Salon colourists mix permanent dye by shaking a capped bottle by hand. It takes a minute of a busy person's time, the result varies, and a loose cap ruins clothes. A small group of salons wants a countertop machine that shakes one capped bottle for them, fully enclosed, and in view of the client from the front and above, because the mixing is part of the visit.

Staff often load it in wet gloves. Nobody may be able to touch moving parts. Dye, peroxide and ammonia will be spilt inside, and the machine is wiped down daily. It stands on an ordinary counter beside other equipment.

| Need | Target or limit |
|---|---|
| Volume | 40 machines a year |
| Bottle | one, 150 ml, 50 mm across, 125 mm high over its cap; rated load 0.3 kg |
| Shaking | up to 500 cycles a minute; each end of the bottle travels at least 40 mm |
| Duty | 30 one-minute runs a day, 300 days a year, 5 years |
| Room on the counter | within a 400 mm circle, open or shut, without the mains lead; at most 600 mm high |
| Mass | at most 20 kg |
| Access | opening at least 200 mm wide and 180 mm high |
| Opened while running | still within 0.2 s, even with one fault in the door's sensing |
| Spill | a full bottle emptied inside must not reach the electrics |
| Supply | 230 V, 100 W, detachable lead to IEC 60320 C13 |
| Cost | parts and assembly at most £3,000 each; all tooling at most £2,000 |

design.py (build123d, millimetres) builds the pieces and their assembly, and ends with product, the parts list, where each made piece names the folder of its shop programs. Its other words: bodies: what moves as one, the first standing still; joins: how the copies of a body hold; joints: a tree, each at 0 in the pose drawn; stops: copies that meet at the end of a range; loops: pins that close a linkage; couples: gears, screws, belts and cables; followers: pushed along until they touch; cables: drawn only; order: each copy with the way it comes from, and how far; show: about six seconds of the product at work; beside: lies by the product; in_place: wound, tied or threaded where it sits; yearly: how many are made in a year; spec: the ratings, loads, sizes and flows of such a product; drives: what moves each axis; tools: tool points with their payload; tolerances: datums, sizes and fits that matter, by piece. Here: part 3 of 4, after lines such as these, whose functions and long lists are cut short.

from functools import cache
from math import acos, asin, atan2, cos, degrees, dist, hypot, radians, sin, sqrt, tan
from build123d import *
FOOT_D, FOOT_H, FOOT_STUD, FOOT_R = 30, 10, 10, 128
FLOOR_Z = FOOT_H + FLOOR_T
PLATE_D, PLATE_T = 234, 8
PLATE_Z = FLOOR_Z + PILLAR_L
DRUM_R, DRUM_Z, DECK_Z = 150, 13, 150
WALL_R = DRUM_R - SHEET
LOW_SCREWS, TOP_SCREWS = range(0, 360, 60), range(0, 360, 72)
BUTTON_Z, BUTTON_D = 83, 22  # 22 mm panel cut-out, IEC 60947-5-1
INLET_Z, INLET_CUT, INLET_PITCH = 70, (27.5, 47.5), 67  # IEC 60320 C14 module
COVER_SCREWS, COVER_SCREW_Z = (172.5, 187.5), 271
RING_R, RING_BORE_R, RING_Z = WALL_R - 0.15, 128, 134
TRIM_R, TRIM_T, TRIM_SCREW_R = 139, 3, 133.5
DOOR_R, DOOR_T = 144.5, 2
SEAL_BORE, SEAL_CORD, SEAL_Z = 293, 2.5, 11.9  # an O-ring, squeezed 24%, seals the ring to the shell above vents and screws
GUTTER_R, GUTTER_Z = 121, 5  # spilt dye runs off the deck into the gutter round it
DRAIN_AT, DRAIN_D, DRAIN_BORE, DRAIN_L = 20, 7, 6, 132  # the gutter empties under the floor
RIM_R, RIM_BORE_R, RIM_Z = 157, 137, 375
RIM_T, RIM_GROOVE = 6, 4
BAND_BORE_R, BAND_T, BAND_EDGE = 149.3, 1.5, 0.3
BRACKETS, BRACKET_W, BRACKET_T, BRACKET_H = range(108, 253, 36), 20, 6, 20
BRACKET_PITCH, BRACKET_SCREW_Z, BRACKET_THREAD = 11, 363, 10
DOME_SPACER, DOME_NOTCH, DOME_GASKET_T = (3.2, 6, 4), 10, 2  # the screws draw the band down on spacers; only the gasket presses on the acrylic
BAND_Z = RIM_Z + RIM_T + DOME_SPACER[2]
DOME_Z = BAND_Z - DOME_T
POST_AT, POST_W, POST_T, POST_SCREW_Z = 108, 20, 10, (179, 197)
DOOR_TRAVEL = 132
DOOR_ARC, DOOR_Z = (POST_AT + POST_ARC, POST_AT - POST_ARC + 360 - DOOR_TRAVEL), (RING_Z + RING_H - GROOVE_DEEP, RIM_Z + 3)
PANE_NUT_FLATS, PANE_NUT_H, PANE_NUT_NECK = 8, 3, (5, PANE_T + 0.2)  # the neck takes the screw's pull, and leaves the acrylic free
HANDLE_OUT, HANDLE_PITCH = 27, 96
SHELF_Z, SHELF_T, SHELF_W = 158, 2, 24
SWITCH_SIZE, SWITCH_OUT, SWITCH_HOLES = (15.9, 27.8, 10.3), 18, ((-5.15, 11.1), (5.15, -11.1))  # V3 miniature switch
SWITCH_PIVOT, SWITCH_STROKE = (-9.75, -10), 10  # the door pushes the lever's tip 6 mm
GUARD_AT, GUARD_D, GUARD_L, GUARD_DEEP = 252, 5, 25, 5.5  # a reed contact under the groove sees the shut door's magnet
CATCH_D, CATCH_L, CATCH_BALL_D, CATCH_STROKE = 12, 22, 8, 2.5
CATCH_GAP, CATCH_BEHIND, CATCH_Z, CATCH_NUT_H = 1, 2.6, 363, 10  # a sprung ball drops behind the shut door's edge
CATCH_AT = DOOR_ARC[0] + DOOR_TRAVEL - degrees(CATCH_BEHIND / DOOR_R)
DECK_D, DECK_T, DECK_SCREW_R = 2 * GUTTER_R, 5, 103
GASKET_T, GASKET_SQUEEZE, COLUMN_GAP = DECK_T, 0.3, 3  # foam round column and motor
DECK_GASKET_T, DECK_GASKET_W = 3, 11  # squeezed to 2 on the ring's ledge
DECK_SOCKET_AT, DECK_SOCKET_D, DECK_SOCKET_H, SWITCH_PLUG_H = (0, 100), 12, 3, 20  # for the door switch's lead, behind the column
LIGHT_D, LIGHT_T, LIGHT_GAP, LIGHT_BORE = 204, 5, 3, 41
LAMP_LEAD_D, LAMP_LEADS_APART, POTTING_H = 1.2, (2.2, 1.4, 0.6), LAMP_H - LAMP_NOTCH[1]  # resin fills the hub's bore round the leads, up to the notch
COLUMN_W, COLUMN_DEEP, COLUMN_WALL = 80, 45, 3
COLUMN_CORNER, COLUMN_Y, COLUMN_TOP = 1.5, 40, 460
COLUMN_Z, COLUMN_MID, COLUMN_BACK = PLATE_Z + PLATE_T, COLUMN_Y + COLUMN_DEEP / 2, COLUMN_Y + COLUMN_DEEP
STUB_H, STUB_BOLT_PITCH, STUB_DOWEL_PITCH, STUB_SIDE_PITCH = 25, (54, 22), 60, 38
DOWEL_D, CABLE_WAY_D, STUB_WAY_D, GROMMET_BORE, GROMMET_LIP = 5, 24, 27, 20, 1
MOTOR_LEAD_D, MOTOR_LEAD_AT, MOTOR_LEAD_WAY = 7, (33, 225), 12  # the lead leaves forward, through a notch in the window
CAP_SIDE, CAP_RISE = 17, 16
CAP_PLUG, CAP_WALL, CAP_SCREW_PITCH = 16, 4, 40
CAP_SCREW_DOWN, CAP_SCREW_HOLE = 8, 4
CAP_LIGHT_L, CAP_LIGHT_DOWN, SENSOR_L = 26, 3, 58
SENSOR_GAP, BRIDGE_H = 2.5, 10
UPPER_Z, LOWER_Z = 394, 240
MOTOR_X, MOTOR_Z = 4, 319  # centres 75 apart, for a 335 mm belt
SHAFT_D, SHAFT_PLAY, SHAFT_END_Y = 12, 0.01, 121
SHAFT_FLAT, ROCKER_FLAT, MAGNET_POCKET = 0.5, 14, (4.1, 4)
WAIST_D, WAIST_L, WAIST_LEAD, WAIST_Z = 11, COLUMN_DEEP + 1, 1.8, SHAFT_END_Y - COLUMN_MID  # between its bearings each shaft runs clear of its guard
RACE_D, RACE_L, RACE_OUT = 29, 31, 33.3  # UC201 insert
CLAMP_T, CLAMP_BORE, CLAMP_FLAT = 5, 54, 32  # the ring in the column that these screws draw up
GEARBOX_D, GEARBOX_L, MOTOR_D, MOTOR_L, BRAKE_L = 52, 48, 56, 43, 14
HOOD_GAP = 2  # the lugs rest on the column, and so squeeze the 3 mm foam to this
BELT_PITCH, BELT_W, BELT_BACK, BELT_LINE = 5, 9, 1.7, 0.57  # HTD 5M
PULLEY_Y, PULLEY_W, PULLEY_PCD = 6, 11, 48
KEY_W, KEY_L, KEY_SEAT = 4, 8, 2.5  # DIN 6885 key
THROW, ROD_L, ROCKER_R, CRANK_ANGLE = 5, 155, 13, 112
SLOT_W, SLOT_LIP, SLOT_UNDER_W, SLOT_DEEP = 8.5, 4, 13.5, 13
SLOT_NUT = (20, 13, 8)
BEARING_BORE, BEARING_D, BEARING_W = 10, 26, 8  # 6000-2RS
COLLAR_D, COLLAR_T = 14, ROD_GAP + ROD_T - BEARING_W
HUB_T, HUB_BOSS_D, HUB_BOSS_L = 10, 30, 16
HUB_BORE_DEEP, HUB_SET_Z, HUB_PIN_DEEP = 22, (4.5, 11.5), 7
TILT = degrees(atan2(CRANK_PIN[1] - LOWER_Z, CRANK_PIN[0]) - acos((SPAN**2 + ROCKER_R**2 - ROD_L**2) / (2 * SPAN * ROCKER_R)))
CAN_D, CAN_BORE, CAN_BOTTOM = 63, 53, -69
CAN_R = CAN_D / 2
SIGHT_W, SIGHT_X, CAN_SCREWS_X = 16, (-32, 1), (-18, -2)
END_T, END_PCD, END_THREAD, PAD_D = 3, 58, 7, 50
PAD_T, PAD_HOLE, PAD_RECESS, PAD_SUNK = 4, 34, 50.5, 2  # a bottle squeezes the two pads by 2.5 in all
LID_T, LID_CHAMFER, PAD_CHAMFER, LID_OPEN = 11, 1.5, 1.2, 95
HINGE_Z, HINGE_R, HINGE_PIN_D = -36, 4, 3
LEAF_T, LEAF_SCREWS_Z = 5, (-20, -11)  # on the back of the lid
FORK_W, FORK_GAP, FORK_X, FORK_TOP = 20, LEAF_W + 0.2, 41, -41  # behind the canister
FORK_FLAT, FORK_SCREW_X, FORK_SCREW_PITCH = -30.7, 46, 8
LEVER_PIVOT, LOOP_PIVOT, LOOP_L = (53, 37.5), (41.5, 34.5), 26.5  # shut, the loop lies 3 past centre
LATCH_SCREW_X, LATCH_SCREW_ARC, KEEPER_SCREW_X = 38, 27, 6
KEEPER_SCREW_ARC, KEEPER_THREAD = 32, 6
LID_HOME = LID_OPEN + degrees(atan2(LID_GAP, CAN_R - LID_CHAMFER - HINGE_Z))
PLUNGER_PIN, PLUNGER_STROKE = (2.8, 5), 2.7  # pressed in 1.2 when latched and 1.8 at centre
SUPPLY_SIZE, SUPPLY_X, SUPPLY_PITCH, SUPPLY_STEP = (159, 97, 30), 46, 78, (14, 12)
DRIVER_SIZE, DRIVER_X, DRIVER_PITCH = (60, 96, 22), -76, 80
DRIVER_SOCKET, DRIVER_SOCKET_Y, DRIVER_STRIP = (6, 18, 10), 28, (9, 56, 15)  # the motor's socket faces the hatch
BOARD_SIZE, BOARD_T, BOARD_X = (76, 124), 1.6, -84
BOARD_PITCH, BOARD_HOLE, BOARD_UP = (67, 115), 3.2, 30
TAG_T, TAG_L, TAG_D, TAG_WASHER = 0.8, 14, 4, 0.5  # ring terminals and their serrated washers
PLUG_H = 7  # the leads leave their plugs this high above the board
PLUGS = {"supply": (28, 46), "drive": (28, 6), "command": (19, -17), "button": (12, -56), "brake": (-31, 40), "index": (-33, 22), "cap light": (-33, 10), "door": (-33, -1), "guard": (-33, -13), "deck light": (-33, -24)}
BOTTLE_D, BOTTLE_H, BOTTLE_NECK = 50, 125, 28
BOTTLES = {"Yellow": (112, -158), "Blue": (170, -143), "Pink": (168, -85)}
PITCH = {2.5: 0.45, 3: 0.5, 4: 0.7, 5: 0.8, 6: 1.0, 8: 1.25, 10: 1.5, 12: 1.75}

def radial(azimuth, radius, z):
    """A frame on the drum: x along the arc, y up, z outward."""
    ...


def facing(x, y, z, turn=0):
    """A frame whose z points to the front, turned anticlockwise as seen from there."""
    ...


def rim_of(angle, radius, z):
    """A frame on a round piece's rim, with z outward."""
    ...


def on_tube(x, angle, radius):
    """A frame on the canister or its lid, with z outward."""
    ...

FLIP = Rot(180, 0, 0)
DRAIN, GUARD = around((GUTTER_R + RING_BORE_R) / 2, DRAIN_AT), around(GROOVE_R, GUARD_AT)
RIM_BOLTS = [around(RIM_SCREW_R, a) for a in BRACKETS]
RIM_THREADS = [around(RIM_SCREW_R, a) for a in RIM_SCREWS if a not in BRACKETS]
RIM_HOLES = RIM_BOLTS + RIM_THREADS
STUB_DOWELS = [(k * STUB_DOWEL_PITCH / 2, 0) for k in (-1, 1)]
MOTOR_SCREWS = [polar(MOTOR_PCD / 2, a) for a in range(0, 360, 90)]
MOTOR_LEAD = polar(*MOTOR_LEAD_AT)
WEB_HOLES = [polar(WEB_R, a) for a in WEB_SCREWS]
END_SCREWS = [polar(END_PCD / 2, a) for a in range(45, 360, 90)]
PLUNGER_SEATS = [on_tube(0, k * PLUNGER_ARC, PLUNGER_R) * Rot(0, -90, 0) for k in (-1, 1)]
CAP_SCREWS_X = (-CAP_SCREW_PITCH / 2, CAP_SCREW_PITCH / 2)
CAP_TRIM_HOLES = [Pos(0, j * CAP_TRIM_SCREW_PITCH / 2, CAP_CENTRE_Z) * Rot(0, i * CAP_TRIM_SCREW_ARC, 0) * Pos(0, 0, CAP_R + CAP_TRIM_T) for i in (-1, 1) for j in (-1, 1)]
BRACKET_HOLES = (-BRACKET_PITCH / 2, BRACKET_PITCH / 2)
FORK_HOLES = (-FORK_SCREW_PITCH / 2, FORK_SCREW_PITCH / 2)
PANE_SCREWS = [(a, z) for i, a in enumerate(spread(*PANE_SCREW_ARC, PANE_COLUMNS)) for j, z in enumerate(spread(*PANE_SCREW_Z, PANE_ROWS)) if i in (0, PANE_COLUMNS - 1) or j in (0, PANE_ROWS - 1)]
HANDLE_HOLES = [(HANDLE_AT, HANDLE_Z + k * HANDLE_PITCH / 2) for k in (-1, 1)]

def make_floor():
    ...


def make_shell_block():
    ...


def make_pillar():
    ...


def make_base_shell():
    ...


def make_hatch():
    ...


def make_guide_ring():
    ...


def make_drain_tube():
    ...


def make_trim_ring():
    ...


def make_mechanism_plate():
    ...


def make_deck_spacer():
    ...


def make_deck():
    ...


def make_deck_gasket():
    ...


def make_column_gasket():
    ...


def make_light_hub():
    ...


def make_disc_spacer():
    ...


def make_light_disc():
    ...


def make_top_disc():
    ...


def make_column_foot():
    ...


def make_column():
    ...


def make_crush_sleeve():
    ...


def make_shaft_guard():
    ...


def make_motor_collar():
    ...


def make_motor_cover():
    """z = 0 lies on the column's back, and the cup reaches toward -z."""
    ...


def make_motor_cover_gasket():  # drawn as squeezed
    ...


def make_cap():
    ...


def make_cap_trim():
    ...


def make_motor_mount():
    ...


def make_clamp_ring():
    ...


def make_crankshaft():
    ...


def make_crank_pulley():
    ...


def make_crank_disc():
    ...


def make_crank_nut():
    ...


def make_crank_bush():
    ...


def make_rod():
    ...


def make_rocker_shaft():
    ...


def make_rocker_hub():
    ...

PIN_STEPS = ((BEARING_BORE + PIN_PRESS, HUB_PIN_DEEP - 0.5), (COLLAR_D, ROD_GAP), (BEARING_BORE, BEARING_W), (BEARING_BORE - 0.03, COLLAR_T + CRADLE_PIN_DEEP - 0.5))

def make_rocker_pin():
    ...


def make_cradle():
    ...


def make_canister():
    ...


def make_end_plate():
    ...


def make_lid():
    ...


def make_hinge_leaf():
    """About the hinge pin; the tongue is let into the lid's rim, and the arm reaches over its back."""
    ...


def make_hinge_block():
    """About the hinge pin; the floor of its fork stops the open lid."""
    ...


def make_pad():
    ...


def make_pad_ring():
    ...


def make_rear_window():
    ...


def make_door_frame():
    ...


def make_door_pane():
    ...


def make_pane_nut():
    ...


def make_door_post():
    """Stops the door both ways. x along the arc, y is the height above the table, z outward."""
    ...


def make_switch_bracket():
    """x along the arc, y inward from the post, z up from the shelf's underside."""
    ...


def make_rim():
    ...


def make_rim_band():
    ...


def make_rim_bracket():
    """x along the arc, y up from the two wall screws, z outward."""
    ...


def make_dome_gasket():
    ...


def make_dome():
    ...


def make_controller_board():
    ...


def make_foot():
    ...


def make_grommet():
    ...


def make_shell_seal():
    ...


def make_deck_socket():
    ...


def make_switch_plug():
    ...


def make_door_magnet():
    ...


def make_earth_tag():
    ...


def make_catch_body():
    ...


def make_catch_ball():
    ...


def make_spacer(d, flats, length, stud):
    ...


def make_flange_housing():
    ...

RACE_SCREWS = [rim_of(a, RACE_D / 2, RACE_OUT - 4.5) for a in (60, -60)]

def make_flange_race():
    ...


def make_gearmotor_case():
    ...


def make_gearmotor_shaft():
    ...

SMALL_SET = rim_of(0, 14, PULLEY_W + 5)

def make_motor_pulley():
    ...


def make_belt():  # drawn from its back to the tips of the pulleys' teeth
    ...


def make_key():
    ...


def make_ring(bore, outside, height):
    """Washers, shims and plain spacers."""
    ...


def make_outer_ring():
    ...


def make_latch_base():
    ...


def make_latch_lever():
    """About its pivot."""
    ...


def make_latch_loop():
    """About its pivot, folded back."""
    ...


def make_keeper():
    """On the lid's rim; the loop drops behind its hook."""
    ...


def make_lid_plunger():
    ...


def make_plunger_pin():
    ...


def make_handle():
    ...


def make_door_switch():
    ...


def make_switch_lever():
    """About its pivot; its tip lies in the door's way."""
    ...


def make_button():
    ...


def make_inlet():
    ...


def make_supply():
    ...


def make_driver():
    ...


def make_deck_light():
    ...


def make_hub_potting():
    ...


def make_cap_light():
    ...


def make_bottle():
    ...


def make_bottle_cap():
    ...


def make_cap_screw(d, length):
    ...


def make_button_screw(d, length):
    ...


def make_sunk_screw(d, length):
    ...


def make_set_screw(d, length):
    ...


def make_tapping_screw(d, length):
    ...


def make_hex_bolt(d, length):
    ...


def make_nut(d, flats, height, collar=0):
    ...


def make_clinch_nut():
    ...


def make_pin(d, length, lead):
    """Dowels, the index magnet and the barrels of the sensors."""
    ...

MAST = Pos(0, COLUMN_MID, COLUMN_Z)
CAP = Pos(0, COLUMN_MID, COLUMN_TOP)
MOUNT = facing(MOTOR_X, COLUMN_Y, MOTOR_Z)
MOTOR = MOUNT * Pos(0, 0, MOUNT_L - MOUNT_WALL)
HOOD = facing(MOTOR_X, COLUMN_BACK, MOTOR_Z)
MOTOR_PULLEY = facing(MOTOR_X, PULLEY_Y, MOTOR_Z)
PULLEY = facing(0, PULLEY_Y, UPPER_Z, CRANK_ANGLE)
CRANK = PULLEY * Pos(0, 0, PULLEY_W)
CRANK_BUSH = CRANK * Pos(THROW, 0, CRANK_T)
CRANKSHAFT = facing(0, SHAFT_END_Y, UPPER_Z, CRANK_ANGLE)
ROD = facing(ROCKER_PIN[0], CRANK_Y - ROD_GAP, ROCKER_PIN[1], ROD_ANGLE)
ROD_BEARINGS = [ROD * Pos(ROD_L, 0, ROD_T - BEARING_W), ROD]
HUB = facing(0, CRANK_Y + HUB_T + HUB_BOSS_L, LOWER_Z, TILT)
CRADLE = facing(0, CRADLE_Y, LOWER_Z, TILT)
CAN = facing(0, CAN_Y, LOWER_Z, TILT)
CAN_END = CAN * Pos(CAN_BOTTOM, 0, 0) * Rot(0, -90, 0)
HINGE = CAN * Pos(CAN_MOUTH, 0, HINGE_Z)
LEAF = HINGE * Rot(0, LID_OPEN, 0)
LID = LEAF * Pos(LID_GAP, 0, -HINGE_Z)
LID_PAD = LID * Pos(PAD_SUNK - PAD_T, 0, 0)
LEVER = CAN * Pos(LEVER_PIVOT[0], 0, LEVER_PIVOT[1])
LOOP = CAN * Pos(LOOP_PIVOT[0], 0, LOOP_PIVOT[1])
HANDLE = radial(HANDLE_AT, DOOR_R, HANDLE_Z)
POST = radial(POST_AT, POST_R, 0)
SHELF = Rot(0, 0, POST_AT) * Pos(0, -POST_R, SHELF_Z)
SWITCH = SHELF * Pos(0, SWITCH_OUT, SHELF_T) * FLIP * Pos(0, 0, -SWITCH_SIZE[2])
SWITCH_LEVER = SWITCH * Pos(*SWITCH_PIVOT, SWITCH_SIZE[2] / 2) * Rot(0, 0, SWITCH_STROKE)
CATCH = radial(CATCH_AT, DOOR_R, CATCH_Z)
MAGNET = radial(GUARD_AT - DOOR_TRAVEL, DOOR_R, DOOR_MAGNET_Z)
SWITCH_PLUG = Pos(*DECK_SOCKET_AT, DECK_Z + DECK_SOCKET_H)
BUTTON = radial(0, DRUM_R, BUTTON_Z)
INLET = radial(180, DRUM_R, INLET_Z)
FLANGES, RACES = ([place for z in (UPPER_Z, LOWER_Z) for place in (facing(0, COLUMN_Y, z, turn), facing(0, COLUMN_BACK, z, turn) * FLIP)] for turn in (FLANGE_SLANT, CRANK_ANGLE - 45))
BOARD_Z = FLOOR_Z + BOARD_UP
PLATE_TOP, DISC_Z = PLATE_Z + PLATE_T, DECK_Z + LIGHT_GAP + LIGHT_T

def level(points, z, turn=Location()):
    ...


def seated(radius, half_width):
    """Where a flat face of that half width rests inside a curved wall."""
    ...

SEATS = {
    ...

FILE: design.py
    "Hub set screw": [HUB * rim_of(0, SHAFT_D / 2 - SHAFT_FLAT + 8, z) for z in HUB_SET_Z],
    "Web screw": [HUB * place for place in level(WEB_HOLES, HUB_BOSS_L, FLIP)],
    "Canister screw": [CAN * Pos(x, 0, -CAN_BORE / 2) for x in CAN_SCREWS_X],
    "End screw": [CAN_END * place for place in level(END_SCREWS, END_T)],
    "Lid plunger": [LID * seat for seat in PLUNGER_SEATS],
    "Fork screw": [CAN * Pos(FORK_SCREW_X, y, FORK_TOP) * FLIP for y in FORK_HOLES],
    "Leaf screw": [LID * Pos(LID_T + LEAF_T, 0, z) * Rot(0, 90, 0) for z in LEAF_SCREWS_Z],
    "Latch screw": [CAN * on_tube(LATCH_SCREW_X, k * LATCH_SCREW_ARC, CAN_R + 1) for k in (-1, 1)],
    "Keeper screw": [LID * on_tube(KEEPER_SCREW_X, k * KEEPER_SCREW_ARC, CAN_R + 1) for k in (-1, 1)],
    "Sensor nut": [CAP * Pos(0, 0, BRIDGE_H - CAP_PLUG), CAP * Pos(0, 0, -CAP_PLUG) * FLIP],
    "Cap trim screw": [CAP * place for place in CAP_TRIM_HOLES],
    "Cap screw": [facing(x, COLUMN_BACK, COLUMN_TOP - CAP_SCREW_DOWN) * FLIP for x in CAP_SCREWS_X],
    "Pane screw": [radial(a, DOOR_R, z) for a, z in PANE_SCREWS],
    "Pane nut": [radial(a, seated(DOOR_R - DOOR_T, PANE_NUT_NECK[0] / 2), z) * FLIP for a, z in PANE_SCREWS],
    "Handle screw": [radial(a, seated(DOOR_R - DOOR_T, 3.8), z) * FLIP for a, z in HANDLE_HOLES],
    "Window screw": [radial(a, seated(WALL_R, 2.85), COVER_SCREW_Z) * FLIP for a in COVER_SCREWS],
    "Window nut": [radial(a, DRUM_R, COVER_SCREW_Z) for a in COVER_SCREWS],
    "Catch nut": [radial(CATCH_AT, DRUM_R, CATCH_Z)],
    "Catch lock nut": [radial(CATCH_AT, DRUM_R + CATCH_NUT_H, CATCH_Z)],
    "Rim bracket": [radial(a, DRUM_R, BRACKET_SCREW_Z) for a in BRACKETS],
    "Bracket screw": [radial(a, seated(WALL_R, BRACKET_PITCH / 2 + 2.5), BRACKET_SCREW_Z) * Pos(x, 0, 0) * FLIP for a in BRACKETS if a != POST_AT for x in BRACKET_HOLES],
    "Post top screw": [POST * Pos(x, BRACKET_SCREW_Z, 0) * FLIP for x in BRACKET_HOLES],
    "Post screw": [radial(POST_AT, DRUM_R, z) for z in POST_SCREW_Z],
    "Post nut": [POST * Pos(0, z, -SHELF_T) * FLIP for z in POST_SCREW_Z],
    "Switch screw": [SWITCH * place for place in level(SWITCH_HOLES, 0, FLIP)],
    "Switch nut": [SWITCH * place for place in level(SWITCH_HOLES, SWITCH_SIZE[2] + SHELF_T)],
    "Dome spacer": level(RIM_HOLES, RIM_Z + RIM_T),
    "Rim screw": level(RIM_BOLTS, BAND_Z + BAND_T),
    "Dome screw": level(RIM_THREADS, BAND_Z + BAND_T),
}


def each(name, shape):
    return [seat * shape for seat in SEATS[name]]


if __name__ == "__main__":
    lock_nut_m3, lock_nut_m4 = make_nut(3, 5.5, 2.4, 1.6), make_nut(4, 7, 3.2, 1.8)
    shell_block, dowel, pad, pane_nut = make_shell_block(), make_pin(DOWEL_D, 16, 0.5), make_pad(), make_pane_nut()
    housing, race, outer_ring, inner_ring = make_flange_housing(), make_flange_race(), make_outer_ring(), make_ring(BEARING_BORE, 15.1, BEARING_W)
    bottle, bottle_cap = make_bottle(), make_bottle_cap()
    assembly = Compound(children=[
        Pos(0, 0, FOOT_H) * make_floor(),  # Floor-1
        *each("Foot", make_foot()),  # Foot
        *[Rot(0, 0, a) * Pos(0, 0, FLOOR_Z) * shell_block for a in LOW_SCREWS],  # Shell block
        *each("Block screw", make_cap_screw(4, 14)),  # Block screw
        *each("Pillar", make_pillar()),  # Pillar
        *each("Pillar screw", make_cap_screw(6, 16)),  # Pillar screw
        Pos(SUPPLY_X, 0, FLOOR_Z) * make_supply(),  # Power supply-1
        *each("Supply screw", make_button_screw(3, 8)),  # Supply screw
        Pos(DRIVER_X, 0, FLOOR_Z) * make_driver(),  # Motor driver-1
        *each("Driver screw", make_button_screw(4, 10)),  # Driver screw
        *each("Board spacer", make_spacer(3, 5.5, BOARD_UP, 5)),  # Board spacer
        Pos(BOARD_X, 0, BOARD_Z) * make_controller_board(),  # Controller board-1
        *each("Board screw", make_button_screw(3, 6)),  # Board screw
        *each("Earth stud", make_cap_screw(4, 20)),  # Earth stud
        *each("Sheet stud", make_button_screw(4, 12)),  # Sheet stud
        *each("Earth washer", make_ring(4.3, 8, TAG_WASHER)),  # Earth washer
        *each("Earth nut", make_nut(4, 7, 3.2)),  # Earth nut
        *each("Earth tag", make_earth_tag()),  # Earth tag
        *each("Earth lock nut", lock_nut_m4),  # Earth lock nut
        Location() * make_base_shell(),  # Base shell-1
        *each("Hatch nut", make_clinch_nut()),  # Hatch nut
        Location() * make_hatch(),  # Hatch-1
        *each("Hatch screw", make_button_screw(4, 6)),  # Hatch screw
        *each("Low shell screw", make_cap_screw(4, 12)),  # Low shell screw
        BUTTON * make_button(),  # Start button-1
        BUTTON * make_ring(13, 18, 2),  # Button light-1
        *each("Button nut", make_nut(BUTTON_D, 25, 3)),  # Button nut
        INLET * make_inlet(),  # Mains inlet-1
        *each("Inlet screw", make_button_screw(3, 10)),  # Inlet screw
        *each("Inlet nut", lock_nut_m3),  # Inlet nut
        Pos(0, 0, PLATE_Z) * make_mechanism_plate(),  # Mechanism plate-1
        *each("Plate screw", make_cap_screw(6, 20)),  # Plate screw
        *[MAST * place * dowel for place in level(STUB_DOWELS, -PLATE_T)],  # Dowel
        MAST * make_grommet(),  # Plate grommet-1
        MAST * make_column_foot(),  # Column foot-1
        *each("Foot bolt", make_cap_screw(6, 20)),  # Foot bolt
        MAST * make_column(),  # Column-1
        *each("Column screw", make_cap_screw(6, 14)),  # Column screw
        *each("Shaft guard", make_shaft_guard()),  # Shaft guard
        *each("Deck spacer", make_deck_spacer()),  # Deck spacer
        Pos(0, 0, DECK_Z - DECK_T) * make_deck(),  # Deck-1
        Pos(0, 0, DECK_Z - DECK_T - DECK_GASKET_T) * make_deck_gasket(),  # Deck gasket-1
        Pos(0, 0, DECK_Z - DECK_T) * make_column_gasket(),  # Column gasket-1
        *each("Deck screw", make_sunk_screw(4, 40)),  # Deck screw
        Pos(*DECK_SOCKET_AT, DECK_Z) * make_deck_socket(),  # Deck socket-1
        SWITCH_PLUG * make_switch_plug(),  # Switch plug-1
        Pos(0, 0, DECK_Z) * make_light_hub(),  # Light hub-1
        Pos(0, 0, DISC_Z - LIGHT_T / 2) * make_deck_light(),  # Deck light-1
        Pos(0, 0, DECK_Z) * make_hub_potting(),  # Hub potting-1
        *each("Disc spacer", make_disc_spacer()),  # Disc spacer
        Pos(0, 0, DECK_Z + LIGHT_GAP) * make_light_disc(),  # Light disc-1
        Pos(0, 0, DISC_Z) * make_top_disc(),  # Top disc-1
        *each("Disc screw", make_button_screw(5, 12)),  # Disc screw
        Pos(0, 0, RING_Z) * make_guide_ring(),  # Guide ring-1
        Pos(0, 0, DECK_Z - TRIM_T) * make_trim_ring(),  # Trim ring-1
        Pos(0, 0, RING_Z + SEAL_Z) * make_shell_seal(),  # Shell seal-1
        Pos(*DRAIN, RING_Z + GUTTER_Z - DRAIN_L) * make_drain_tube(),  # Drain tube-1
        Pos(*GUARD, RING_Z + GUARD_DEEP - GUARD_L) * make_pin(GUARD_D, GUARD_L, 0.5),  # Guard sensor-1
        *each("Guard nut", make_nut(GUARD_D, 8, 2.5)),  # Guard nut
        *each("Trim washer", make_ring(3.2, 7, 0.5)),  # Trim washer
        *each("Trim screw", make_cap_screw(3, 16)),  # Trim screw
        *each("Ring screw", make_cap_screw(4, 12)),  # Ring screw
        *each("Crush sleeve", make_crush_sleeve()),  # Crush sleeve
        *[place * housing for place in FLANGES],  # Flange housing
        *[place * race for place in RACES],  # Flange race
        *each("Race screw", make_set_screw(6, 8)),  # Race screw
        *each("Flange bolt", make_hex_bolt(10, 80)),  # Flange bolt
        *each("Flange nut", make_nut(10, 16, 8.4, 3)),  # Flange nut
        MOUNT * make_motor_mount(),  # Motor mount-1
        MOUNT * Pos(0, 0, -COLUMN_WALL - CLAMP_T) * make_clamp_ring(),  # Clamp ring-1
        *each("Mount screw", make_cap_screw(4, 35)),  # Mount screw
        MOTOR * make_gearmotor_case(),  # Gearmotor case-1
        MOTOR * make_gearmotor_shaft(),  # Gearmotor shaft-1
        facing(MOTOR_X, COLUMN_BACK + (GASKET_T - COLUMN_WALL) / 2, MOTOR_Z) * make_motor_collar(),  # Motor collar-1
        HOOD * make_motor_cover(),  # Motor cover-1
        HOOD * Pos(0, 0, -HOOD_GAP) * make_motor_cover_gasket(),  # Motor cover gasket-1
        *each("Motor cover screw", make_button_screw(3, 10)),  # Motor cover screw
        *each("Motor screw", make_sunk_screw(5, 14)),  # Motor screw
        *each("Steady screw", make_set_screw(6, 10)),  # Steady screw
        MOTOR_PULLEY * make_motor_pulley(),  # Motor pulley-1
        *each("Pulley set screw", make_set_screw(4, 8)),  # Pulley set screw
        facing(0, PULLEY_Y - (PULLEY_W - BELT_W) / 2, UPPER_Z) * make_belt(),  # Belt-1
        CRANKSHAFT * make_crankshaft(),  # Crankshaft-1
        CRANKSHAFT * rim_of(0, SHAFT_D / 2 - MAGNET_POCKET[1], WAIST_Z) * make_pin(4, 3, 0.2),  # Index magnet-1
        PULLEY * rim_of(0, SHAFT_D / 2 - KEY_SEAT, PULLEY_W / 2) * make_key(),  # Key-1
        PULLEY * make_crank_pulley(),  # Crank pulley-1
        CRANK * make_crank_disc(),  # Crank disc-1
        *each("Pulley screw", make_cap_screw(5, 20)),  # Pulley screw
        CRANK_BUSH * Pos(0, 0, -SLOT_LIP - SLOT_NUT[2]) * make_crank_nut(),  # Crank nut-1
        CRANK_BUSH * make_crank_bush(),  # Crank bush-1
        *each("Crank washer", make_ring(8.4, 16, 1.6)),  # Crank washer
        *each("Crank screw", make_hex_bolt(8, 25)),  # Crank screw
        ROD * make_rod(),  # Rod-1
        *[place * outer_ring for place in ROD_BEARINGS],  # Outer ring
        *[place * inner_ring for place in ROD_BEARINGS],  # Inner ring
        facing(0, SHAFT_END_Y, LOWER_Z, TILT) * make_rocker_shaft(),  # Rocker shaft-1
        HUB * make_rocker_hub(),  # Rocker hub-1
        *each("Hub set screw", make_set_screw(5, 8)),  # Hub set screw
        HUB * Pos(ROCKER_R, 0, HUB_BOSS_L + HUB_T - PIN_STEPS[0][1]) * make_rocker_pin(),  # Rocker pin-1
        CRADLE * Pos(ROCKER_R, 0, -COLLAR_T) * make_ring(BEARING_BORE, COLLAR_D, COLLAR_T),  # Shim-1
        CRADLE * make_cradle(),  # Cradle-1
        *each("Web screw", make_cap_screw(5, 20)),  # Web screw
        CAN * make_canister(),  # Canister-1
        *each("Canister screw", make_sunk_screw(5, 16)),  # Canister screw
        CAN_END * make_end_plate(),  # End plate-1
        CAN_END * Pos(0, 0, -PAD_T) * pad,  # Pad-1
        *each("End screw", make_cap_screw(2.5, 8)),  # End screw
        HINGE * make_hinge_block(),  # Hinge block-1
        *each("Fork screw", make_cap_screw(3, 14)),  # Fork screw
        HINGE * facing(0, FORK_W / 2, 0) * make_pin(HINGE_PIN_D, FORK_W, 0.3),  # Hinge pin-1
        LEAF * make_hinge_leaf(),  # Hinge leaf-1
        LID * make_lid(),  # Lid-1
        *each("Leaf screw", make_button_screw(3, 12)),  # Leaf screw
        LID_PAD * Rot(0, 90, 0) * pad,  # Pad-2
        LID_PAD * Rot(0, -90, 0) * make_pad_ring(),  # Pad ring-1
        *each("Lid plunger", make_lid_plunger()),  # Lid plunger
        *each("Lid plunger", make_plunger_pin()),  # Plunger pin
        LID * make_keeper(),  # Keeper-1
        *each("Keeper screw", make_cap_screw(3, 6)),  # Keeper screw
        CAN * make_latch_base(),  # Latch base-1
        LEVER * make_latch_lever(),  # Latch lever-1
        LOOP * make_latch_loop(),  # Latch loop-1
        *each("Latch screw", make_button_screw(3, 6)),  # Latch screw
        CAP * make_cap(),  # Cap-1
        Pos(0, COLUMN_MID, UPPER_Z + SHAFT_D / 2 + SENSOR_GAP) * make_pin(8, SENSOR_L, 0.5),  # Index sensor-1
        *each("Sensor nut", make_nut(8, 13, 4)),  # Sensor nut
        CAP * Pos(0, 3.5, CAP_SIDE + CAP_RISE - CAP_LIGHT_DOWN) * Rot(0, 0, 90) * make_cap_light(),  # Cap light-1
        CAP * make_cap_trim(),  # Cap trim-1
        *each("Cap trim screw", make_tapping_screw(2.9, 9.5)),  # Cap trim screw
        *each("Cap screw", make_tapping_screw(3.5, 13)),  # Cap screw
        Location() * make_door_frame(),  # Door frame-1
        Location() * make_door_pane(),  # Door pane-1
        *each("Pane screw", make_button_screw(3, 8)),  # Pane screw
        *each("Pane nut", pane_nut),  # Pane nut
        HANDLE * make_handle(),  # Handle-1
        *each("Handle screw", make_button_screw(4, 10)),  # Handle screw
        MAGNET * make_door_magnet(),  # Door magnet-1
        Location() * make_rear_window(),  # Rear window-1
        *each("Window screw", make_button_screw(3, 8)),  # Window screw
        *each("Window nut", pane_nut),  # Window nut
        *each("Catch nut", make_nut(CATCH_D, 19, CATCH_NUT_H)),  # Catch nut
        CATCH * Pos(0, 0, CATCH_GAP) * make_catch_body(),  # Catch body-1
        CATCH * Pos(0, 0, CATCH_BALL_D / 2) * make_catch_ball(),  # Catch ball-1
        *each("Catch lock nut", make_nut(CATCH_D, 18, 6)),  # Catch lock nut
        *each("Rim bracket", make_rim_bracket()),  # Rim bracket
        *each("Bracket screw", make_button_screw(3, 6)),  # Bracket screw
        POST * make_door_post(),  # Door post-1
        *each("Post top screw", make_button_screw(3, 16)),  # Post top screw
        *each("Post screw", make_cap_screw(4, 20)),  # Post screw
        SHELF * make_switch_bracket(),  # Switch bracket-1
        *each("Post nut", lock_nut_m4),  # Post nut
        SWITCH * make_door_switch(),  # Door switch-1
        SWITCH_LEVER * make_switch_lever(),  # Switch lever-1
        *each("Switch screw", make_cap_screw(3, 18)),  # Switch screw
        *each("Switch nut", lock_nut_m3),  # Switch nut
        Pos(0, 0, RIM_Z) * make_rim(),  # Rim-1
        Pos(0, 0, DOME_Z - DOME_GASKET_T) * make_dome_gasket(),  # Dome gasket-1
        Pos(0, 0, DOME_Z) * make_dome(),  # Dome-1
        *each("Dome spacer", make_ring(*DOME_SPACER)),  # Dome spacer
        Pos(0, 0, BAND_Z) * make_rim_band(),  # Rim band-1
        *each("Rim screw", make_button_screw(3, 20)),  # Rim screw
        *each("Dome screw", make_button_screw(3, 12)),  # Dome screw
        Pos(*BOTTLES["Yellow"]) * bottle,  # Yellow bottle-1
        Pos(*BOTTLES["Blue"]) * bottle,  # Blue bottle-1
        Pos(*BOTTLES["Pink"]) * bottle,  # Pink bottle-1
        *[place * bottle_cap for place in level(BOTTLES.values(), BOTTLE_H)],  # Bottle cap
    ])


def copies(*names):
    return [f"{name}-{k + 1}" for name in names for k in range(len(SEATS[name]) if name in SEATS else 1)]


def point(place):
    return list(place.position)


def way(place, direction=(0, 0, 1)):
    return list((place * Pos(*direction)).position - place.position)


def put(direction, travel, *names):
    return {"put": list(names), "from": list(direction), "travel": travel}


def fit(name, travel=25, which=None):
    """Each copy of a fastener, along its own axis."""
    return [put(way(seat), travel, f"{name}-{k + 1}") for k, seat in enumerate(SEATS[name]) if which is None or k in which]


def earth(stud, tags):
    """What goes on an earth stud, in turn."""
    return [*fit("Earth washer", 20, [stud]), *fit("Earth nut", 20, [stud]), *fit("Earth tag", 20, tags), *fit("Earth lock nut", 20, [stud])]


def group(name, *steps):
    return {"group": name, "steps": list(steps)}


def made(folder, material, finish):
    return {"folder": folder, "material": material, "finish": finish}


def bought(name, finish, material, grams, *threads, **more):
    return {"bought": name, "finish": finish, "material": material, "grams": grams, **({"threads": list(threads)} if threads else {}), **more}


def thread(d, seat, length, male=False, pitch=None):
    """From a seat down its -z."""
    return {"male": male, "d": d, "pitch": pitch or PITCH[d], "from": point(seat), "to": point(seat * Pos(0, 0, -length))}


def hinge(name, on, moves, place, axis, **more):
    return {"name": name, "type": "hinge", "on": on, "moves": moves, "at": point(place), "axis": list(axis), **more}


def cable(d, colour, *points):
    """Points with the way that the cable runs there; all lie on the frame."""
    return {"d": d, "finish": f"{colour} plastic", "through": [["frame", list(at), list(direction)] for at, direction in points]}


def twin(name, apart, *points):
    """The red and the black lead of a light, side by side from their plug."""
    return [cable(LAMP_LEAD_D, colour, plug(name, 1.25 * k), *((Vector(at) + k * Vector(apart) / 2, direction) for at, direction in points)) for colour, k in (("red", 1), ("black", -1))]


def plug(name, x=0, y=0, leaving=True):
    """Where a lead leaves, or enters, a plug of the board."""
    return (BOARD_X + PLUGS[name][0] + x, PLUGS[name][1] + y, BOARD_Z + BOARD_T + PLUG_H), ABOVE if leaving else BELOW


def tag(k, leaving=True):
    """Where a wire leaves, or enters, an earth tag."""
    mouth = SEATS["Earth tag"][k] * Pos(TAG_L, 0, TAG_D / 2)
    return point(mouth), way(mouth, (1 if leaving else -1, 0, 0))


def up_column(x, y, rise_y):
    """A thin lead's way through the plate's grommet at (x, y), and up the column past sleeves, guards and gearhead."""
    return [((x, y, PLATE_Z - 4), ABOVE), ((x, y, PLATE_TOP + STUB_H + 5), ABOVE), ((-13, rise_y, LOWER_Z - 36), (-0.2, 0, 1)), ((-30, rise_y, MOTOR_Z - 8), ABOVE), ((-17, rise_y, MOTOR_Z + 26), (0.6, 0, 0.8)), ((-13, rise_y, UPPER_Z - 20), ABOVE)]


def terminal(k):
    """The supply's screw terminals: L, N, earth, -V, -V, +V, +V."""
    return SUPPLY_X + (SUPPLY_SIZE[0] - SUPPLY_STEP[0]) / 2, 9.5 * (k - 3), FLOOR_Z + SUPPLY_SIZE[2] - SUPPLY_STEP[1]


def driver_strip(y):
    """Where a lead enters the driver's terminal strip."""
    return (DRIVER_X + (DRIVER_SIZE[0] + DRIVER_STRIP[0]) / 2, y, FLOOR_Z + DRIVER_STRIP[2]), BELOW


def latch_pose(lever):
    """The loop's angle that keeps it on the keeper while the lever closes, and the lid's as the loop draws it in against the plungers."""
    pivot = Vector(LEVER_PIVOT) + (Vector(LOOP_PIVOT) - Vector(LEVER_PIVOT)).rotate(Axis.Z, -lever)
    lean = asin((pivot.Y - LOOP_PIVOT[1]) / LOOP_L)
    drawn = max(0, LOOP_PIVOT[0] + LOOP_L - pivot.X - LOOP_L * cos(lean))
    return {"lid": -LID_OPEN - degrees(drawn / (LOOP_PIVOT[1] - HINGE_Z)), "latch": lever, "loop": 180 - lever + degrees(lean)}


ABOVE, BELOW, FRONT, REAR, LEFT, RIGHT = (0, 0, 1), (0, 0, -1), (0, -1, 0), (0, 1, 0), (-1, 0, 0), (1, 0, 0)
ALLOY, SHEET_ALLOY, STAINLESS, BAR, ACETAL = "aluminium 6061-T6", "aluminium 5052-H32", "stainless steel 304", "stainless steel 303", "acetal (POM)"
SPONGE = "foam"  # closed-cell EPDM sponge, which bears peroxide and ammonia; its pads grip a bottle with about 55 N
GEARMOTOR = "brushless motor 24 V 60 W with Hall sensors, power-off brake 0.14 N m and planetary gearhead 4:1, 52 mm, 1000 rpm, 0.54 N m"
FLANGE_UNIT = "UCFL201 oval flange bearing unit, bore 12"
LATCH = "stainless over-centre toggle latch with wire loop, curved base for a 63 mm tube"
LID_PLUNGER = "plain-bodied spring plunger GN 614.4, 4 x 10.7, stainless with acetal pin, stroke 2.7, 3 to 8.2 N"
DOOR_CATCH = "spring plunger M12 x 22 with acetal ball, light spring, 10 to 20 N"
DOOR_SWITCH = "sealed V3 microswitch with lever and lead, 250 V 5 A"
START_BUTTON = "stainless push button 22 mm, latching, two poles 24 V 2 A, with green ring light 5 V"

# Screws that go into metal on the crank, rocker, lid, mast, plate and pillars are set in medium-strength threadlocker, the deck's screws and the disc's spacers in sealant,
# and those of the acrylic panes have a nylon patch; joins leaves these out
SCREWS = {
    "ISO4762 M2.5x8": ["End screw"], "ISO4762 M3x6": ["Keeper screw"], "ISO4762 M3x14": ["Fork screw"], "ISO4762 M3x16": ["Trim screw"], "ISO4762 M3x18": ["Switch screw"],
    "ISO4762 M4x12": ["Low shell screw", "Ring screw"], "ISO4762 M4x14": ["Block screw"], "ISO4762 M4x20": ["Earth stud", "Post screw"], "ISO4762 M4x35": ["Mount screw"],
    "ISO4762 M5x20": ["Pulley screw", "Web screw"], "ISO4762 M6x14": ["Column screw"], "ISO4762 M6x16": ["Pillar screw"], "ISO4762 M6x20": ["Foot bolt", "Plate screw"],
    "ISO7380 M3x6": ["Board screw", "Latch screw", "Bracket screw"], "ISO7380 M3x8": ["Supply screw", "Window screw", "Pane screw"], "ISO7380 M3x10": ["Inlet screw", "Motor cover screw"], "ISO7380 M3x12": ["Leaf screw", "Dome screw"], "ISO7380 M3x16": ["Post top screw"], "ISO7380 M3x20": ["Rim screw"],
    "ISO7380 M4x6": ["Hatch screw"], "ISO7380 M4x10": ["Handle screw", "Driver screw"], "ISO7380 M4x12": ["Sheet stud"], "ISO7380 M5x12": ["Disc screw"],
    "ISO10642 M4x40": ["Deck screw"], "ISO10642 M5x14": ["Motor screw"], "ISO10642 M5x16": ["Canister screw"], "ISO4017 M8x25": ["Crank screw"], "ISO4017 M10x80": ["Flange bolt"],
    "ISO4026 M4x8": ["Pulley set screw"], "ISO4026 M5x8": ["Hub set screw"], "ISO4026 M6x8": ["Race screw"], "ISO4026 M6x10": ["Steady screw"],
    "TAPPING 2.9x9.5": ["Cap trim screw"], "TAPPING 3.5x13": ["Cap screw"],
    "ISO4032 M4": ["Earth nut"], "ISO4035 M5": ["Guard nut"], "ISO4035 M12": ["Catch lock nut"], "ISO4035 M8x1": ["Sensor nut"],
    "ISO10511 M3": ["Inlet nut", "Switch nut"], "ISO10511 M4": ["Earth lock nut", "Post nut"], "ISO7040 M10": ["Flange nut"],
    "ISO7089 M8": ["Crank washer"], "ISO2338 5x16": ["Dowel"], "ISO2338 3x20": ["Hinge pin"],
}
PLUNGERS = dict(enumerate(SEATS["Lid plunger"], 1))
INLET_BACK, UNDER_PLATE = DRUM_R - 24, PLATE_Z - 4
SWITCH_TAIL = SWITCH * Pos(SWITCH_SIZE[0] / 2, 0, SWITCH_SIZE[2] / 2)
DRIVER_PLUG = (DRIVER_X - DRIVER_SIZE[0] / 2 - DRIVER_SOCKET[0], DRIVER_SOCKET_Y, FLOOR_Z + DRIVER_SIZE[2] / 2)
MOTOR_OUTLET = MOTOR * Pos(*MOTOR_LEAD, 10 - GEARBOX_L - MOTOR_L)

product = {
    "name": "Enclosed hair dye mixing robot",
    "yearly": 40,
    "pieces": {
        "Floor": made("floor", "mild steel S235", "black paint"),
        "Shell block": made("shell_block", ALLOY, "aluminium"),
        "Pillar": made("pillar", ALLOY, "aluminium"),
        "Base shell": made("base_shell", STAINLESS, "stainless steel"),
        "Hatch": made("hatch", STAINLESS, "stainless steel"),
        "Guide ring": made("guide_ring", ACETAL, "black plastic"),
        "Drain tube": made("drain_tube", STAINLESS, "stainless steel"),
        "Trim ring": made("trim_ring", SHEET_ALLOY, "aluminium"),
        "Mechanism plate": made("mechanism_plate", ALLOY, "aluminium"),
        "Deck spacer": made("deck_spacer", ALLOY, "aluminium"),
        "Deck": made("deck", SHEET_ALLOY, "black paint"),
        "Deck gasket": made("deck_gasket", SPONGE, "black rubber"),
        "Column gasket": made("column_gasket", SPONGE, "black rubber"),
        "Light hub": made("light_hub", ALLOY, "aluminium"),
        "Disc spacer": made("disc_spacer", BAR, "stainless steel"),
        "Light disc": made("light_disc", "acrylic", "#19e038 plastic"),
        "Top disc": made("top_disc", STAINLESS, "stainless steel"),
        "Column foot": made("column_foot", ALLOY, "aluminium"),
        "Column": made("column", "aluminium 6063-T6", "aluminium"),
        "Crush sleeve": made("crush_sleeve", BAR, "stainless steel"),
        "Shaft guard": made("shaft_guard", ALLOY, "aluminium"),
        "Motor collar": made("motor_collar", SPONGE, "black rubber"),
        "Motor cover": made("motor_cover", ALLOY, "aluminium"),
        "Motor cover gasket": bought("closed-cell EPDM sponge gasket, 3 thick before it is squeezed, cut to the rim of the motor cover", "black rubber", SPONGE, 0.25),
        "Cap": made("cap", "PA12", "#9da1a3 plastic"),
        "Cap trim": made("cap_trim", "acrylic", "#b4f52a plastic"),
        "Motor mount": made("motor_mount", ALLOY, "aluminium"),
        "Clamp ring": made("clamp_ring", "mild steel S235", "zinc steel"),
        "Crankshaft": made("crankshaft", BAR, "stainless steel"),
        "Crank pulley": made("crank_pulley", ALLOY, "aluminium"),
        "Crank disc": made("crank_disc", ALLOY, "aluminium"),
        "Crank nut": made("crank_nut", "mild steel S235", "zinc steel"),
        "Crank bush": made("crank_bush", BAR, "stainless steel"),
        "Rod": made("rod", ALLOY, "aluminium"),
        "Rocker shaft": made("rocker_shaft", BAR, "stainless steel"),
        "Rocker hub": made("rocker_hub", ALLOY, "aluminium"),
        "Rocker pin": made("rocker_pin", BAR, "stainless steel"),
        "Cradle": made("cradle", ALLOY, "aluminium"),
        "Canister": made("canister", ALLOY, "aluminium"),
        "End plate": made("end_plate", SHEET_ALLOY, "aluminium"),
        "Lid": made("lid", ALLOY, "aluminium"),
        "Hinge leaf": made("hinge_leaf", ALLOY, "aluminium"),
        "Hinge block": made("hinge_block", ALLOY, "aluminium"),
        "Pad": made("pad", SPONGE, "black rubber"),
        "Pad ring": made("pad_ring", SPONGE, "black rubber"),
        "Rear window": made("rear_window", "acrylic", "white plastic"),
        "Door frame": made("door_frame", STAINLESS, "stainless steel"),
        "Door pane": made("door_pane", "acrylic", "clear"),
        "Pane nut": made("pane_nut", BAR, "stainless steel"),
        "Window nut": made("pane_nut", BAR, "stainless steel"),
        "Door post": made("door_post", ACETAL, "black plastic"),
        "Switch bracket": made("switch_bracket", STAINLESS, "stainless steel"),
        "Rim": made("rim", ACETAL, "black plastic"),
        "Rim band": made("rim_band", STAINLESS, "stainless steel"),
        "Rim bracket": made("rim_bracket", ALLOY, "aluminium"),
        "Dome": made("dome", "acrylic", "clear"),
        "Dome gasket": made("dome_gasket", SPONGE, "black rubber"),
        "Controller board": made("controller_board", "FR4", "green plastic"),
        "Foot": bought("rubber foot 30 x 10, 80 Shore A, with M6 x 10 stud", "black rubber", "rubber NBR", 13, thread(6, Pos(0, 0, FOOT_STUD), FOOT_STUD, True)),
        "Board spacer": bought("hexagon spacer M3 x 30, male-female", "brass", "brass", 6, thread(3, Location(), 5, True), thread(3, Pos(0, 0, BOARD_UP), 7.5)),
        "Dome spacer": bought("spacer 3.2 x 6 x 4", "stainless steel", "stainless steel", 0.6),
        "Plate grommet": bought("rubber grommet, hole 24, panel 8", "black rubber", "rubber EPDM", 1.8),
        "Shell seal": {"bought": f"ORING {SEAL_BORE}x{SEAL_CORD}", "material": "rubber EPDM"},
        "Trim washer": {"bought": "NYLON M3"},
        "Hatch nut": {"bought": "CLINCH M4", "finish": "stainless steel", "material": "hardened stainless steel A286"},  # type SP, made for stainless sheet
        "Lid plunger": bought(LID_PLUNGER, "stainless steel", "stainless steel", 0.7),
        "Plunger pin": bought(LID_PLUNGER, "white plastic", ACETAL, 0.05),
        "Earth washer": bought("serrated washer DIN 6798 A M4", "stainless steel", "stainless steel", 0.1),
        "Earth tag": bought("ring terminal M4 for 1.5 mm2, crimped", "stainless steel", "copper", 0.7),
        "Catch body": bought(DOOR_CATCH, "stainless steel", "stainless steel", 11, thread(CATCH_D, Pos(0, 0, CATCH_L), CATCH_L, True)),
        "Catch ball": bought(DOOR_CATCH, "white plastic", ACETAL, 0.4),
        "Catch nut": bought("weld nut DIN 929 M12", "stainless steel", STAINLESS, 14, thread(CATCH_D, Pos(0, 0, CATCH_NUT_H), CATCH_NUT_H)),
        "Hub potting": bought("two-part epoxy potting resin, 0.5 ml", "black plastic", "epoxy resin", 0.6),
        "Power supply": bought("enclosed power supply 230 V to 24 V 6.5 A 150 W, with terminal cover", "aluminium", "aluminium", 480, *(thread(3, Pos(k * SUPPLY_PITCH / 2, 0) * FLIP, 4) for k in (-1, 1))),
        "Motor driver": bought("brushless motor driver 24 V 8 A with Hall inputs, current limit and brake input", "black paint", "aluminium", 170, *(thread(4, Pos(0, k * DRIVER_PITCH / 2) * FLIP, 7) for k in (-1, 1))),
        "Mains inlet": bought("IEC C14 inlet module 250 V 10 A with two-pole switch, 2 A slow fuse and insulating boot", "black plastic", "PA6 V0", 30),
        "Start button": bought(START_BUTTON, "stainless steel", "stainless steel", 32, thread(BUTTON_D, Location(), 14, True, 1)),
        "Button light": bought(START_BUTTON, "#4fe8b8 plastic", "PC", 0.3),
        "Button nut": bought("panel nut M22 x 1", "stainless steel", "stainless steel", 4, thread(BUTTON_D, Pos(0, 0, 3), 3, pitch=1)),
        "Deck light": bought("self-adhesive green COB LED strip 24 V 1 W, 4 x 100, sealed in silicone, with lead and plug", "white plastic", "silicone", 2),
        "Cap light": bought("self-adhesive blue LED strip 450 nm 24 V 0.25 W, 26 mm, with lead and plug", "white plastic", "FR4", 0.5),  # blue makes the trim fluoresce
        "Index sensor": bought("Hall proximity sensor M8 x 1, 5 V, with lead", "stainless steel", "stainless steel", 15, thread(8, Pos(0, 0, SENSOR_L), SENSOR_L, True, 1)),
        "Index magnet": {"bought": "MAGNET 4x3"},
        "Door switch": bought(DOOR_SWITCH, "black plastic", "PBT-GF30", 12),
        "Switch lever": bought(DOOR_SWITCH, "stainless steel", "stainless steel", 0.7),
        "Switch plug": bought("angled plug M8 with coupling screw, two poles, IP67, 60 V 3 A", "black plastic", "PA6", 5, thread(8, Location(), 5, True, 1)),
        "Deck socket": bought("panel socket M8, two poles, IP67, 60 V 3 A, with seal, M12 x 1 thread and lead", "stainless steel", "stainless steel", 8, thread(DECK_SOCKET_D, Location(), DECK_T + 3, True, 1), thread(8, Pos(0, 0, DECK_SOCKET_H), 6, pitch=1)),
        "Guard sensor": bought("threaded reed sensor M5 x 25, normally open, 100 V 0.5 A, with lead and plug", "stainless steel", "stainless steel", 4, thread(GUARD_D, Pos(0, 0, GUARD_L), GUARD_L, True)),
        "Door magnet": bought("block magnet NdFeB 15 x 6 x 2, magnetised across its width, epoxy coated", "black paint", "steel", 1.4),
        "Gearmotor case": bought(GEARMOTOR, "black paint", "steel", 1200, *(thread(5, seat, 10) for seat in level(MOTOR_SCREWS, 0))),
        "Gearmotor shaft": bought(GEARMOTOR, "steel", "steel", 45),
        "Motor pulley": bought("timing pulley HTD 5M, 24 teeth, flanged, bore 12", "aluminium", "aluminium", 45, thread(4, SMALL_SET, 8)),
        "Belt": bought("timing belt HTD 335-5M-9", "black rubber", "rubber CR", 12),
        "Flange housing": bought(FLANGE_UNIT, "#33423f paint", "cast iron", 340),
        "Flange race": bought(FLANGE_UNIT, "blackened steel", "bearing steel", 120, *(thread(6, seat, (RACE_D - SHAFT_D) / 2) for seat in RACE_SCREWS)),
        "Outer ring": {"bought": "BEARING 6000", "finish": "#1c2440 plastic"},
        "Inner ring": {"bought": "BEARING 6000"},
        "Key": bought("parallel key DIN 6885 A 4 x 4 x 8", "steel", "steel", 0.9),
        "Shim": bought("spacer ring 10 x 14 x 3", "stainless steel", "stainless steel", 1.8),
        "Latch base": bought(LATCH, "stainless steel", "stainless steel", 8),
        "Latch lever": bought(LATCH, "stainless steel", "stainless steel", 6),
        "Latch loop": bought(LATCH, "stainless steel", "stainless steel", 2.6),
        "Keeper": bought("stainless latch keeper, curved for a 63 mm lid", "stainless steel", "stainless steel", 4),
        "Handle": bought("nylon bow handle, 96 centres, M4 inserts", "black plastic", "PA6", 22, *(thread(4, Pos(0, k * HANDLE_PITCH / 2) * FLIP, 11) for k in (-1, 1))),
        **{f"{dye} bottle": bought("PET bottle 150 ml with 28 mm neck, filled with dye", finish, "PET", 170, thread(BOTTLE_NECK, Pos(0, 0, BOTTLE_H - 1.5), 10, True, 3), prop=True) for dye, finish in zip(BOTTLES, ("#f7e343 plastic", "#17b3ee plastic", "#ee9cf0 plastic"))},
        "Bottle cap": bought("ribbed screw cap 28 mm", "black plastic", "PP", 3, thread(BOTTLE_NECK, Pos(0, 0, -1.5), 10, pitch=3), prop=True),
        **{name: {"bought": size, "finish": "stainless steel"} for size, names in SCREWS.items() for name in names},
    },
    "bodies": {
        "frame": ["Floor-1"],
        "motor": copies("Gearmotor shaft", "Motor pulley", "Pulley set screw"),
        "crank": [*copies("Crankshaft", "Index magnet", "Key", "Crank pulley", "Crank disc", "Pulley screw", "Crank nut", "Crank bush", "Crank washer", "Crank screw", "Inner ring"), "Flange race-1", "Flange race-2", *copies("Race screw")[:4]],
        "rod": ["Rod-1", "Outer ring-1", "Outer ring-2"],
        "rocker": [*copies("Rocker shaft", "Rocker hub", "Hub set screw", "Rocker pin", "Shim", "Cradle", "Web screw", "Canister", "Canister screw", "End plate", "Pad", "End screw", "Hinge block", "Fork screw", "Hinge pin", "Latch base", "Latch screw"), "Inner ring-2", "Flange race-3", "Flange race-4", *copies("Race screw")[4:]],
        "lid": [*copies("Lid", "Hinge leaf", "Leaf screw", "Pad ring", "Lid plunger", "Keeper", "Keeper screw"), "Pad-2"],
        **{f"plunger {k}": [f"Plunger pin-{k}"] for k in PLUNGERS},
        "latch lever": ["Latch lever-1"],
        "latch loop": ["Latch loop-1"],
        "door": copies("Door frame", "Door pane", "Pane screw", "Pane nut", "Handle", "Handle screw", "Door magnet"),
        "switch lever": ["Switch lever-1"],
        "catch ball": ["Catch ball-1"],
    },
    "joins": [
        ["Dowel-1", "Mechanism plate-1", "press"], ["Dowel-2", "Mechanism plate-1", "press"],
        *([name, "Deck-1", "glue"] for name in copies("Deck gasket", "Column gasket", "Light hub")), ["Deck light-1", "Light hub-1", "glue"], ["Hub potting-1", "Light hub-1", "glue"], ["Cap light-1", "Cap-1", "glue"],
        *([name, "Column-1", "glue"] for name in copies("Shaft guard", "Motor collar")), *([name, "Lid-1", "glue"] for name in copies("Lid plunger")),
        ["Index magnet-1", "Crankshaft-1", "glue"], ["Door magnet-1", "Door frame-1", "glue"], ["Dome gasket-1", "Dome-1", "glue"], ["Motor cover gasket-1", "Motor cover-1", "glue"], ["Rear window-1", "Base shell-1", "glue"],
        ["Outer ring-1", "Rod-1", "press"], ["Outer ring-2", "Rod-1", "press"], ["Rocker shaft-1", "Rocker hub-1", "press"], ["Rocker pin-1", "Rocker hub-1", "press"], ["Hinge pin-1", "Hinge block-1", "press"], ["Crankshaft-1", "Crank pulley-1", "press"],
        *([name, "Guide ring-1", "press"] for name in copies("Deck spacer", "Drain tube")), *([name, "Deck-1", "press"] for name in copies("Disc spacer")),
        *([nut, "Base shell-1", "press"] for nut in copies("Hatch nut")), ["Catch nut-1", "Base shell-1", "weld"],
        ["Plate grommet-1", "Mechanism plate-1", "snap"],
        ["Pad-1", "End plate-1", "glue"], ["Pad-2", "Lid-1", "glue"], ["Pad ring-1", "Pad-2", "glue"],
    ],
    "joints": [
        hinge("crank", "frame", "crank", CRANK, FRONT),
        hinge("motor", "frame", "motor", MOTOR, FRONT),
        # A fitter can clamp the crank pin up to 3 further out in its slot, for 77 degrees of swing at 400 rpm; that setting is no joint here
        hinge("crank pin", "crank", "rod", ROD_BEARINGS[0], FRONT),
        hinge("rocker", "frame", "rocker", HUB, FRONT),
        hinge("lid", "rocker", "lid", HINGE, way(CAN, (0, 1, 0)), range=[-LID_HOME, 0], holds_by="hand"),
        *({"name": f"plunger {k}", "type": "slide", "on": "lid", "moves": f"plunger {k}", "at": point(seat), "axis": way(seat), "range": [-PLUNGER_STROKE, 0]} for k, seat in PLUNGERS.items()),
        hinge("latch", "rocker", "latch lever", LEVER, way(CAN, (0, 1, 0)), range=[0, 90], holds_by="hand"),
        hinge("loop", "latch lever", "latch loop", LOOP, way(CAN, (0, 1, 0)), slack=True),
        hinge("door", "frame", "door", Pos(0, 0, DOOR_Z[0]), ABOVE, range=[0, DOOR_TRAVEL], holds_by=["Catch ball-1", "Door frame-1"]),
        hinge("door switch", "frame", "switch lever", SWITCH_LEVER, ABOVE, range=[0, SWITCH_STROKE + 1]),
        {"name": "door catch", "type": "slide", "on": "frame", "moves": "catch ball", "at": point(CATCH), "axis": way(CATCH * FLIP), "range": [-CATCH_GAP, CATCH_STROKE - CATCH_GAP]},
    ],
    "stops": [
        {"joint": "lid", "at": 0, "between": ["Hinge leaf-1", "Hinge block-1"]}, {"joint": "lid", "at": -LID_HOME, "between": ["Lid-1", "Canister-1"]},
        {"joint": "latch", "at": 0, "between": ["Latch lever-1", "Latch base-1"]}, {"joint": "latch", "at": 90, "between": ["Latch lever-1", "Latch base-1"]},
        {"joint": "door", "at": 0, "between": ["Door frame-1", "Door post-1"]}, {"joint": "door", "at": DOOR_TRAVEL, "between": ["Door frame-1", "Door post-1"]},
    ],
    "loops": [{"between": ["rod", "rocker"], "at": point(ROD_BEARINGS[1]), "axis": list(FRONT)}],
    "couples": [{"follows": "motor", "drive": "crank", "between": ["Motor pulley-1", "Crank pulley-1"], "belt": "Belt-1"}],
    "followers": [
        {"joint": "door switch", "between": ["Switch lever-1", "Door frame-1"], "toward": -1}, {"joint": "door catch", "between": ["Catch ball-1", "Door frame-1"], "toward": 1},
        *({"joint": f"plunger {k}", "between": [f"Plunger pin-{k}", "Canister-1"], "toward": 1} for k in PLUNGERS),
    ],
    # 0.54 N m at the gearbox, doubled by the belt, less its losses; the brake holds 1.1 N m at the crank, so the parked canister stays mouth up
    "drives": [{"joint": "crank", "by": ["Gearmotor case-1", "Gearmotor shaft-1"], "rated": 1.0, "peak": 2.0, "speed": 3000, "brake": True}],
    "tools": [{"on": "Canister-1", "at": point(CAN), "payload_kg": 0.3}],
    "beside": [*(f"{dye} bottle-1" for dye in BOTTLES), "Bottle cap-1", "Bottle cap-2", "Bottle cap-3"],
    # Rails
    #   230 V, 1 A: switched and fused inlet to the supply. Earth: inlet to the floor's stud, and from there one wire each to supply, shell and hatch.
    #   The mast is bonded through its bare pillars; above the deck there is only 24 V.
    #   24 V, 6.5 A: supply to board plug J1, fused at 6.3 A.
    #   24 V drive, 3.5 A rated and 6 A peak: soft-start switch Q4, force-guided relays K1 and K2 in series, and plug J2 to the driver.
    #   The relays close before Q4 does, and only once R26 and R27 have bled its output to 0 V, which takes 0.2 s and which the microcontroller reads.
    #   Either relay at rest lays the driver on the brake resistor, and no run starts until both have dropped.
    #   24 V auxiliary, 0.4 A: fused at 0.75 A, for the relays' coils, the motor's brake, the lights and the regulator.
    #   5 V, 40 mA: regulator U1, for the microcontroller, the index sensor and the button's ring.
    # Loads and inputs
    #   Gearmotor: three phases and Hall sensors in one cable from the driver, which takes speed and brake from J3 and returns its tacho.
    #   Its power-off brake, 24 V 0.25 A: J10, on two cores of that cable that branch off at its plug.
    #   It is fed through the second poles of K1 and K2 in series, apart from the driver's bus, so either relay applies it; D4 and D5 quench its coil.
    #   Door switch: J4, by way of the deck's socket, in series with K1's coil. Guard sensor: J11, in series with K2's coil. The microcontroller compares the two.
    #   Start and stop button: J5, one pole in each coil's circuit, so it cuts the drive without software.
    #   Index sensor: J6. Deck light and cap light: J7 and J8, 24 V, switched by Q2. Only these two plugs are alike.
    #   Speed, to 500 rpm, and run time are set through J9, behind the hatch.
    "cables": [
        cable(2.5, "brown", ((8, INLET_BACK, INLET_Z + 12), FRONT), ((70, 100, 72), (1, -0.3, -0.2)), ((127, 10, 62), FRONT), (terminal(0), BELOW)),
        cable(2.5, "blue", ((-8, INLET_BACK, INLET_Z + 12), FRONT), ((68, 98, 67), (1, -0.3, -0.2)), ((127, 18, 57), FRONT), (terminal(1), BELOW)),
        cable(2.5, "green", ((0, INLET_BACK, INLET_Z - 12), FRONT), ((-6, 111, 38), BELOW), tag(0, False)),
        cable(2.5, "green", tag(1), ((85, 96, 38), (1, -0.6, 0.3)), ((127, 26, 52), FRONT), (terminal(2), BELOW)),
        cable(2.5, "green", tag(2), ((25, 134, 34), ABOVE), ((40, 112, 60), (1, -0.5, 0.3)), ((78, 108, 55), (0.6, 1, 0)), tag(4, False)),
        cable(2.5, "green", tag(3), ((-25, 132, 30), (-1, -0.1, 0.2)), ((-85, 106, 58), (-1, -0.8, 0.5)), ((-128, 66, 92), (-0.5, -1, 0.2)), tag(5, False)),
        cable(2.5, "black", (terminal(4), ABOVE), ((90, 16, 60), (-1, 0.2, 0)), ((-30, 42, 68), LEFT), plug("supply", 2, leaving=False)),
        cable(2.5, "red", (terminal(5), ABOVE), ((90, 24, 60), (-1, 0.2, 0)), ((-32, 46, 72), LEFT), plug("supply", -2, leaving=False)),
        *(cable(2.5, colour, plug("drive", y=y), ((-48.5, PLUGS["drive"][1] + y, 61), RIGHT), driver_strip(PLUGS["drive"][1] + y)) for colour, y in (("red", 2.75), ("black", -2.75))),
        cable(4, "grey", plug("command"), ((-53, PLUGS["command"][1], 65), RIGHT), driver_strip(PLUGS["command"][1])),
        cable(4, "black", plug("button"), ((-40, -76, 80), (1, -0.5, 0.1)), ((0, 30 - DRUM_R, BUTTON_Z), FRONT)),
        cable(MOTOR_LEAD_D, "black", (DRIVER_PLUG, LEFT), ((-135, 32, 49), (0, 0.3, 1)), ((-105, 50, 84), (1, 0.2, 0.1)), ((-22, 62, 86), (1, 0.15, 0)), ((2, 66, UNDER_PLATE), ABOVE), ((2, 66, PLATE_TOP + STUB_H + 5), ABOVE), ((-10, 62, LOWER_Z - 36), (-0.2, -0.1, 1)), ((MOTOR_X + MOTOR_LEAD[0], 59, MOTOR_Z + MOTOR_LEAD[1] - 22), ABOVE), ((MOTOR_X + MOTOR_LEAD[0], COLUMN_BACK - 4, MOTOR_Z + MOTOR_LEAD[1]), REAR), (point(MOTOR_OUTLET), REAR)),
        cable(3, "black", plug("brake"), ((-126, 30, 70), (-0.8, -0.6, 0)), ((-132, 23, 44), BELOW), (Vector(DRIVER_PLUG) - Vector(0, 6, 0), RIGHT)),
        cable(3, "black", plug("index"), ((-60, 42, 93), (1, 0.3, 0)), *up_column(-5, 63, 70), ((-15, 64, COLUMN_TOP - 30), (-0.1, -0.1, 1)), ((-21, COLUMN_MID, COLUMN_TOP + 2), ABOVE), ((-10, COLUMN_MID, COLUMN_TOP + 13), RIGHT), ((0, COLUMN_MID, UPPER_Z + SHAFT_D / 2 + SENSOR_GAP + SENSOR_L), BELOW)),
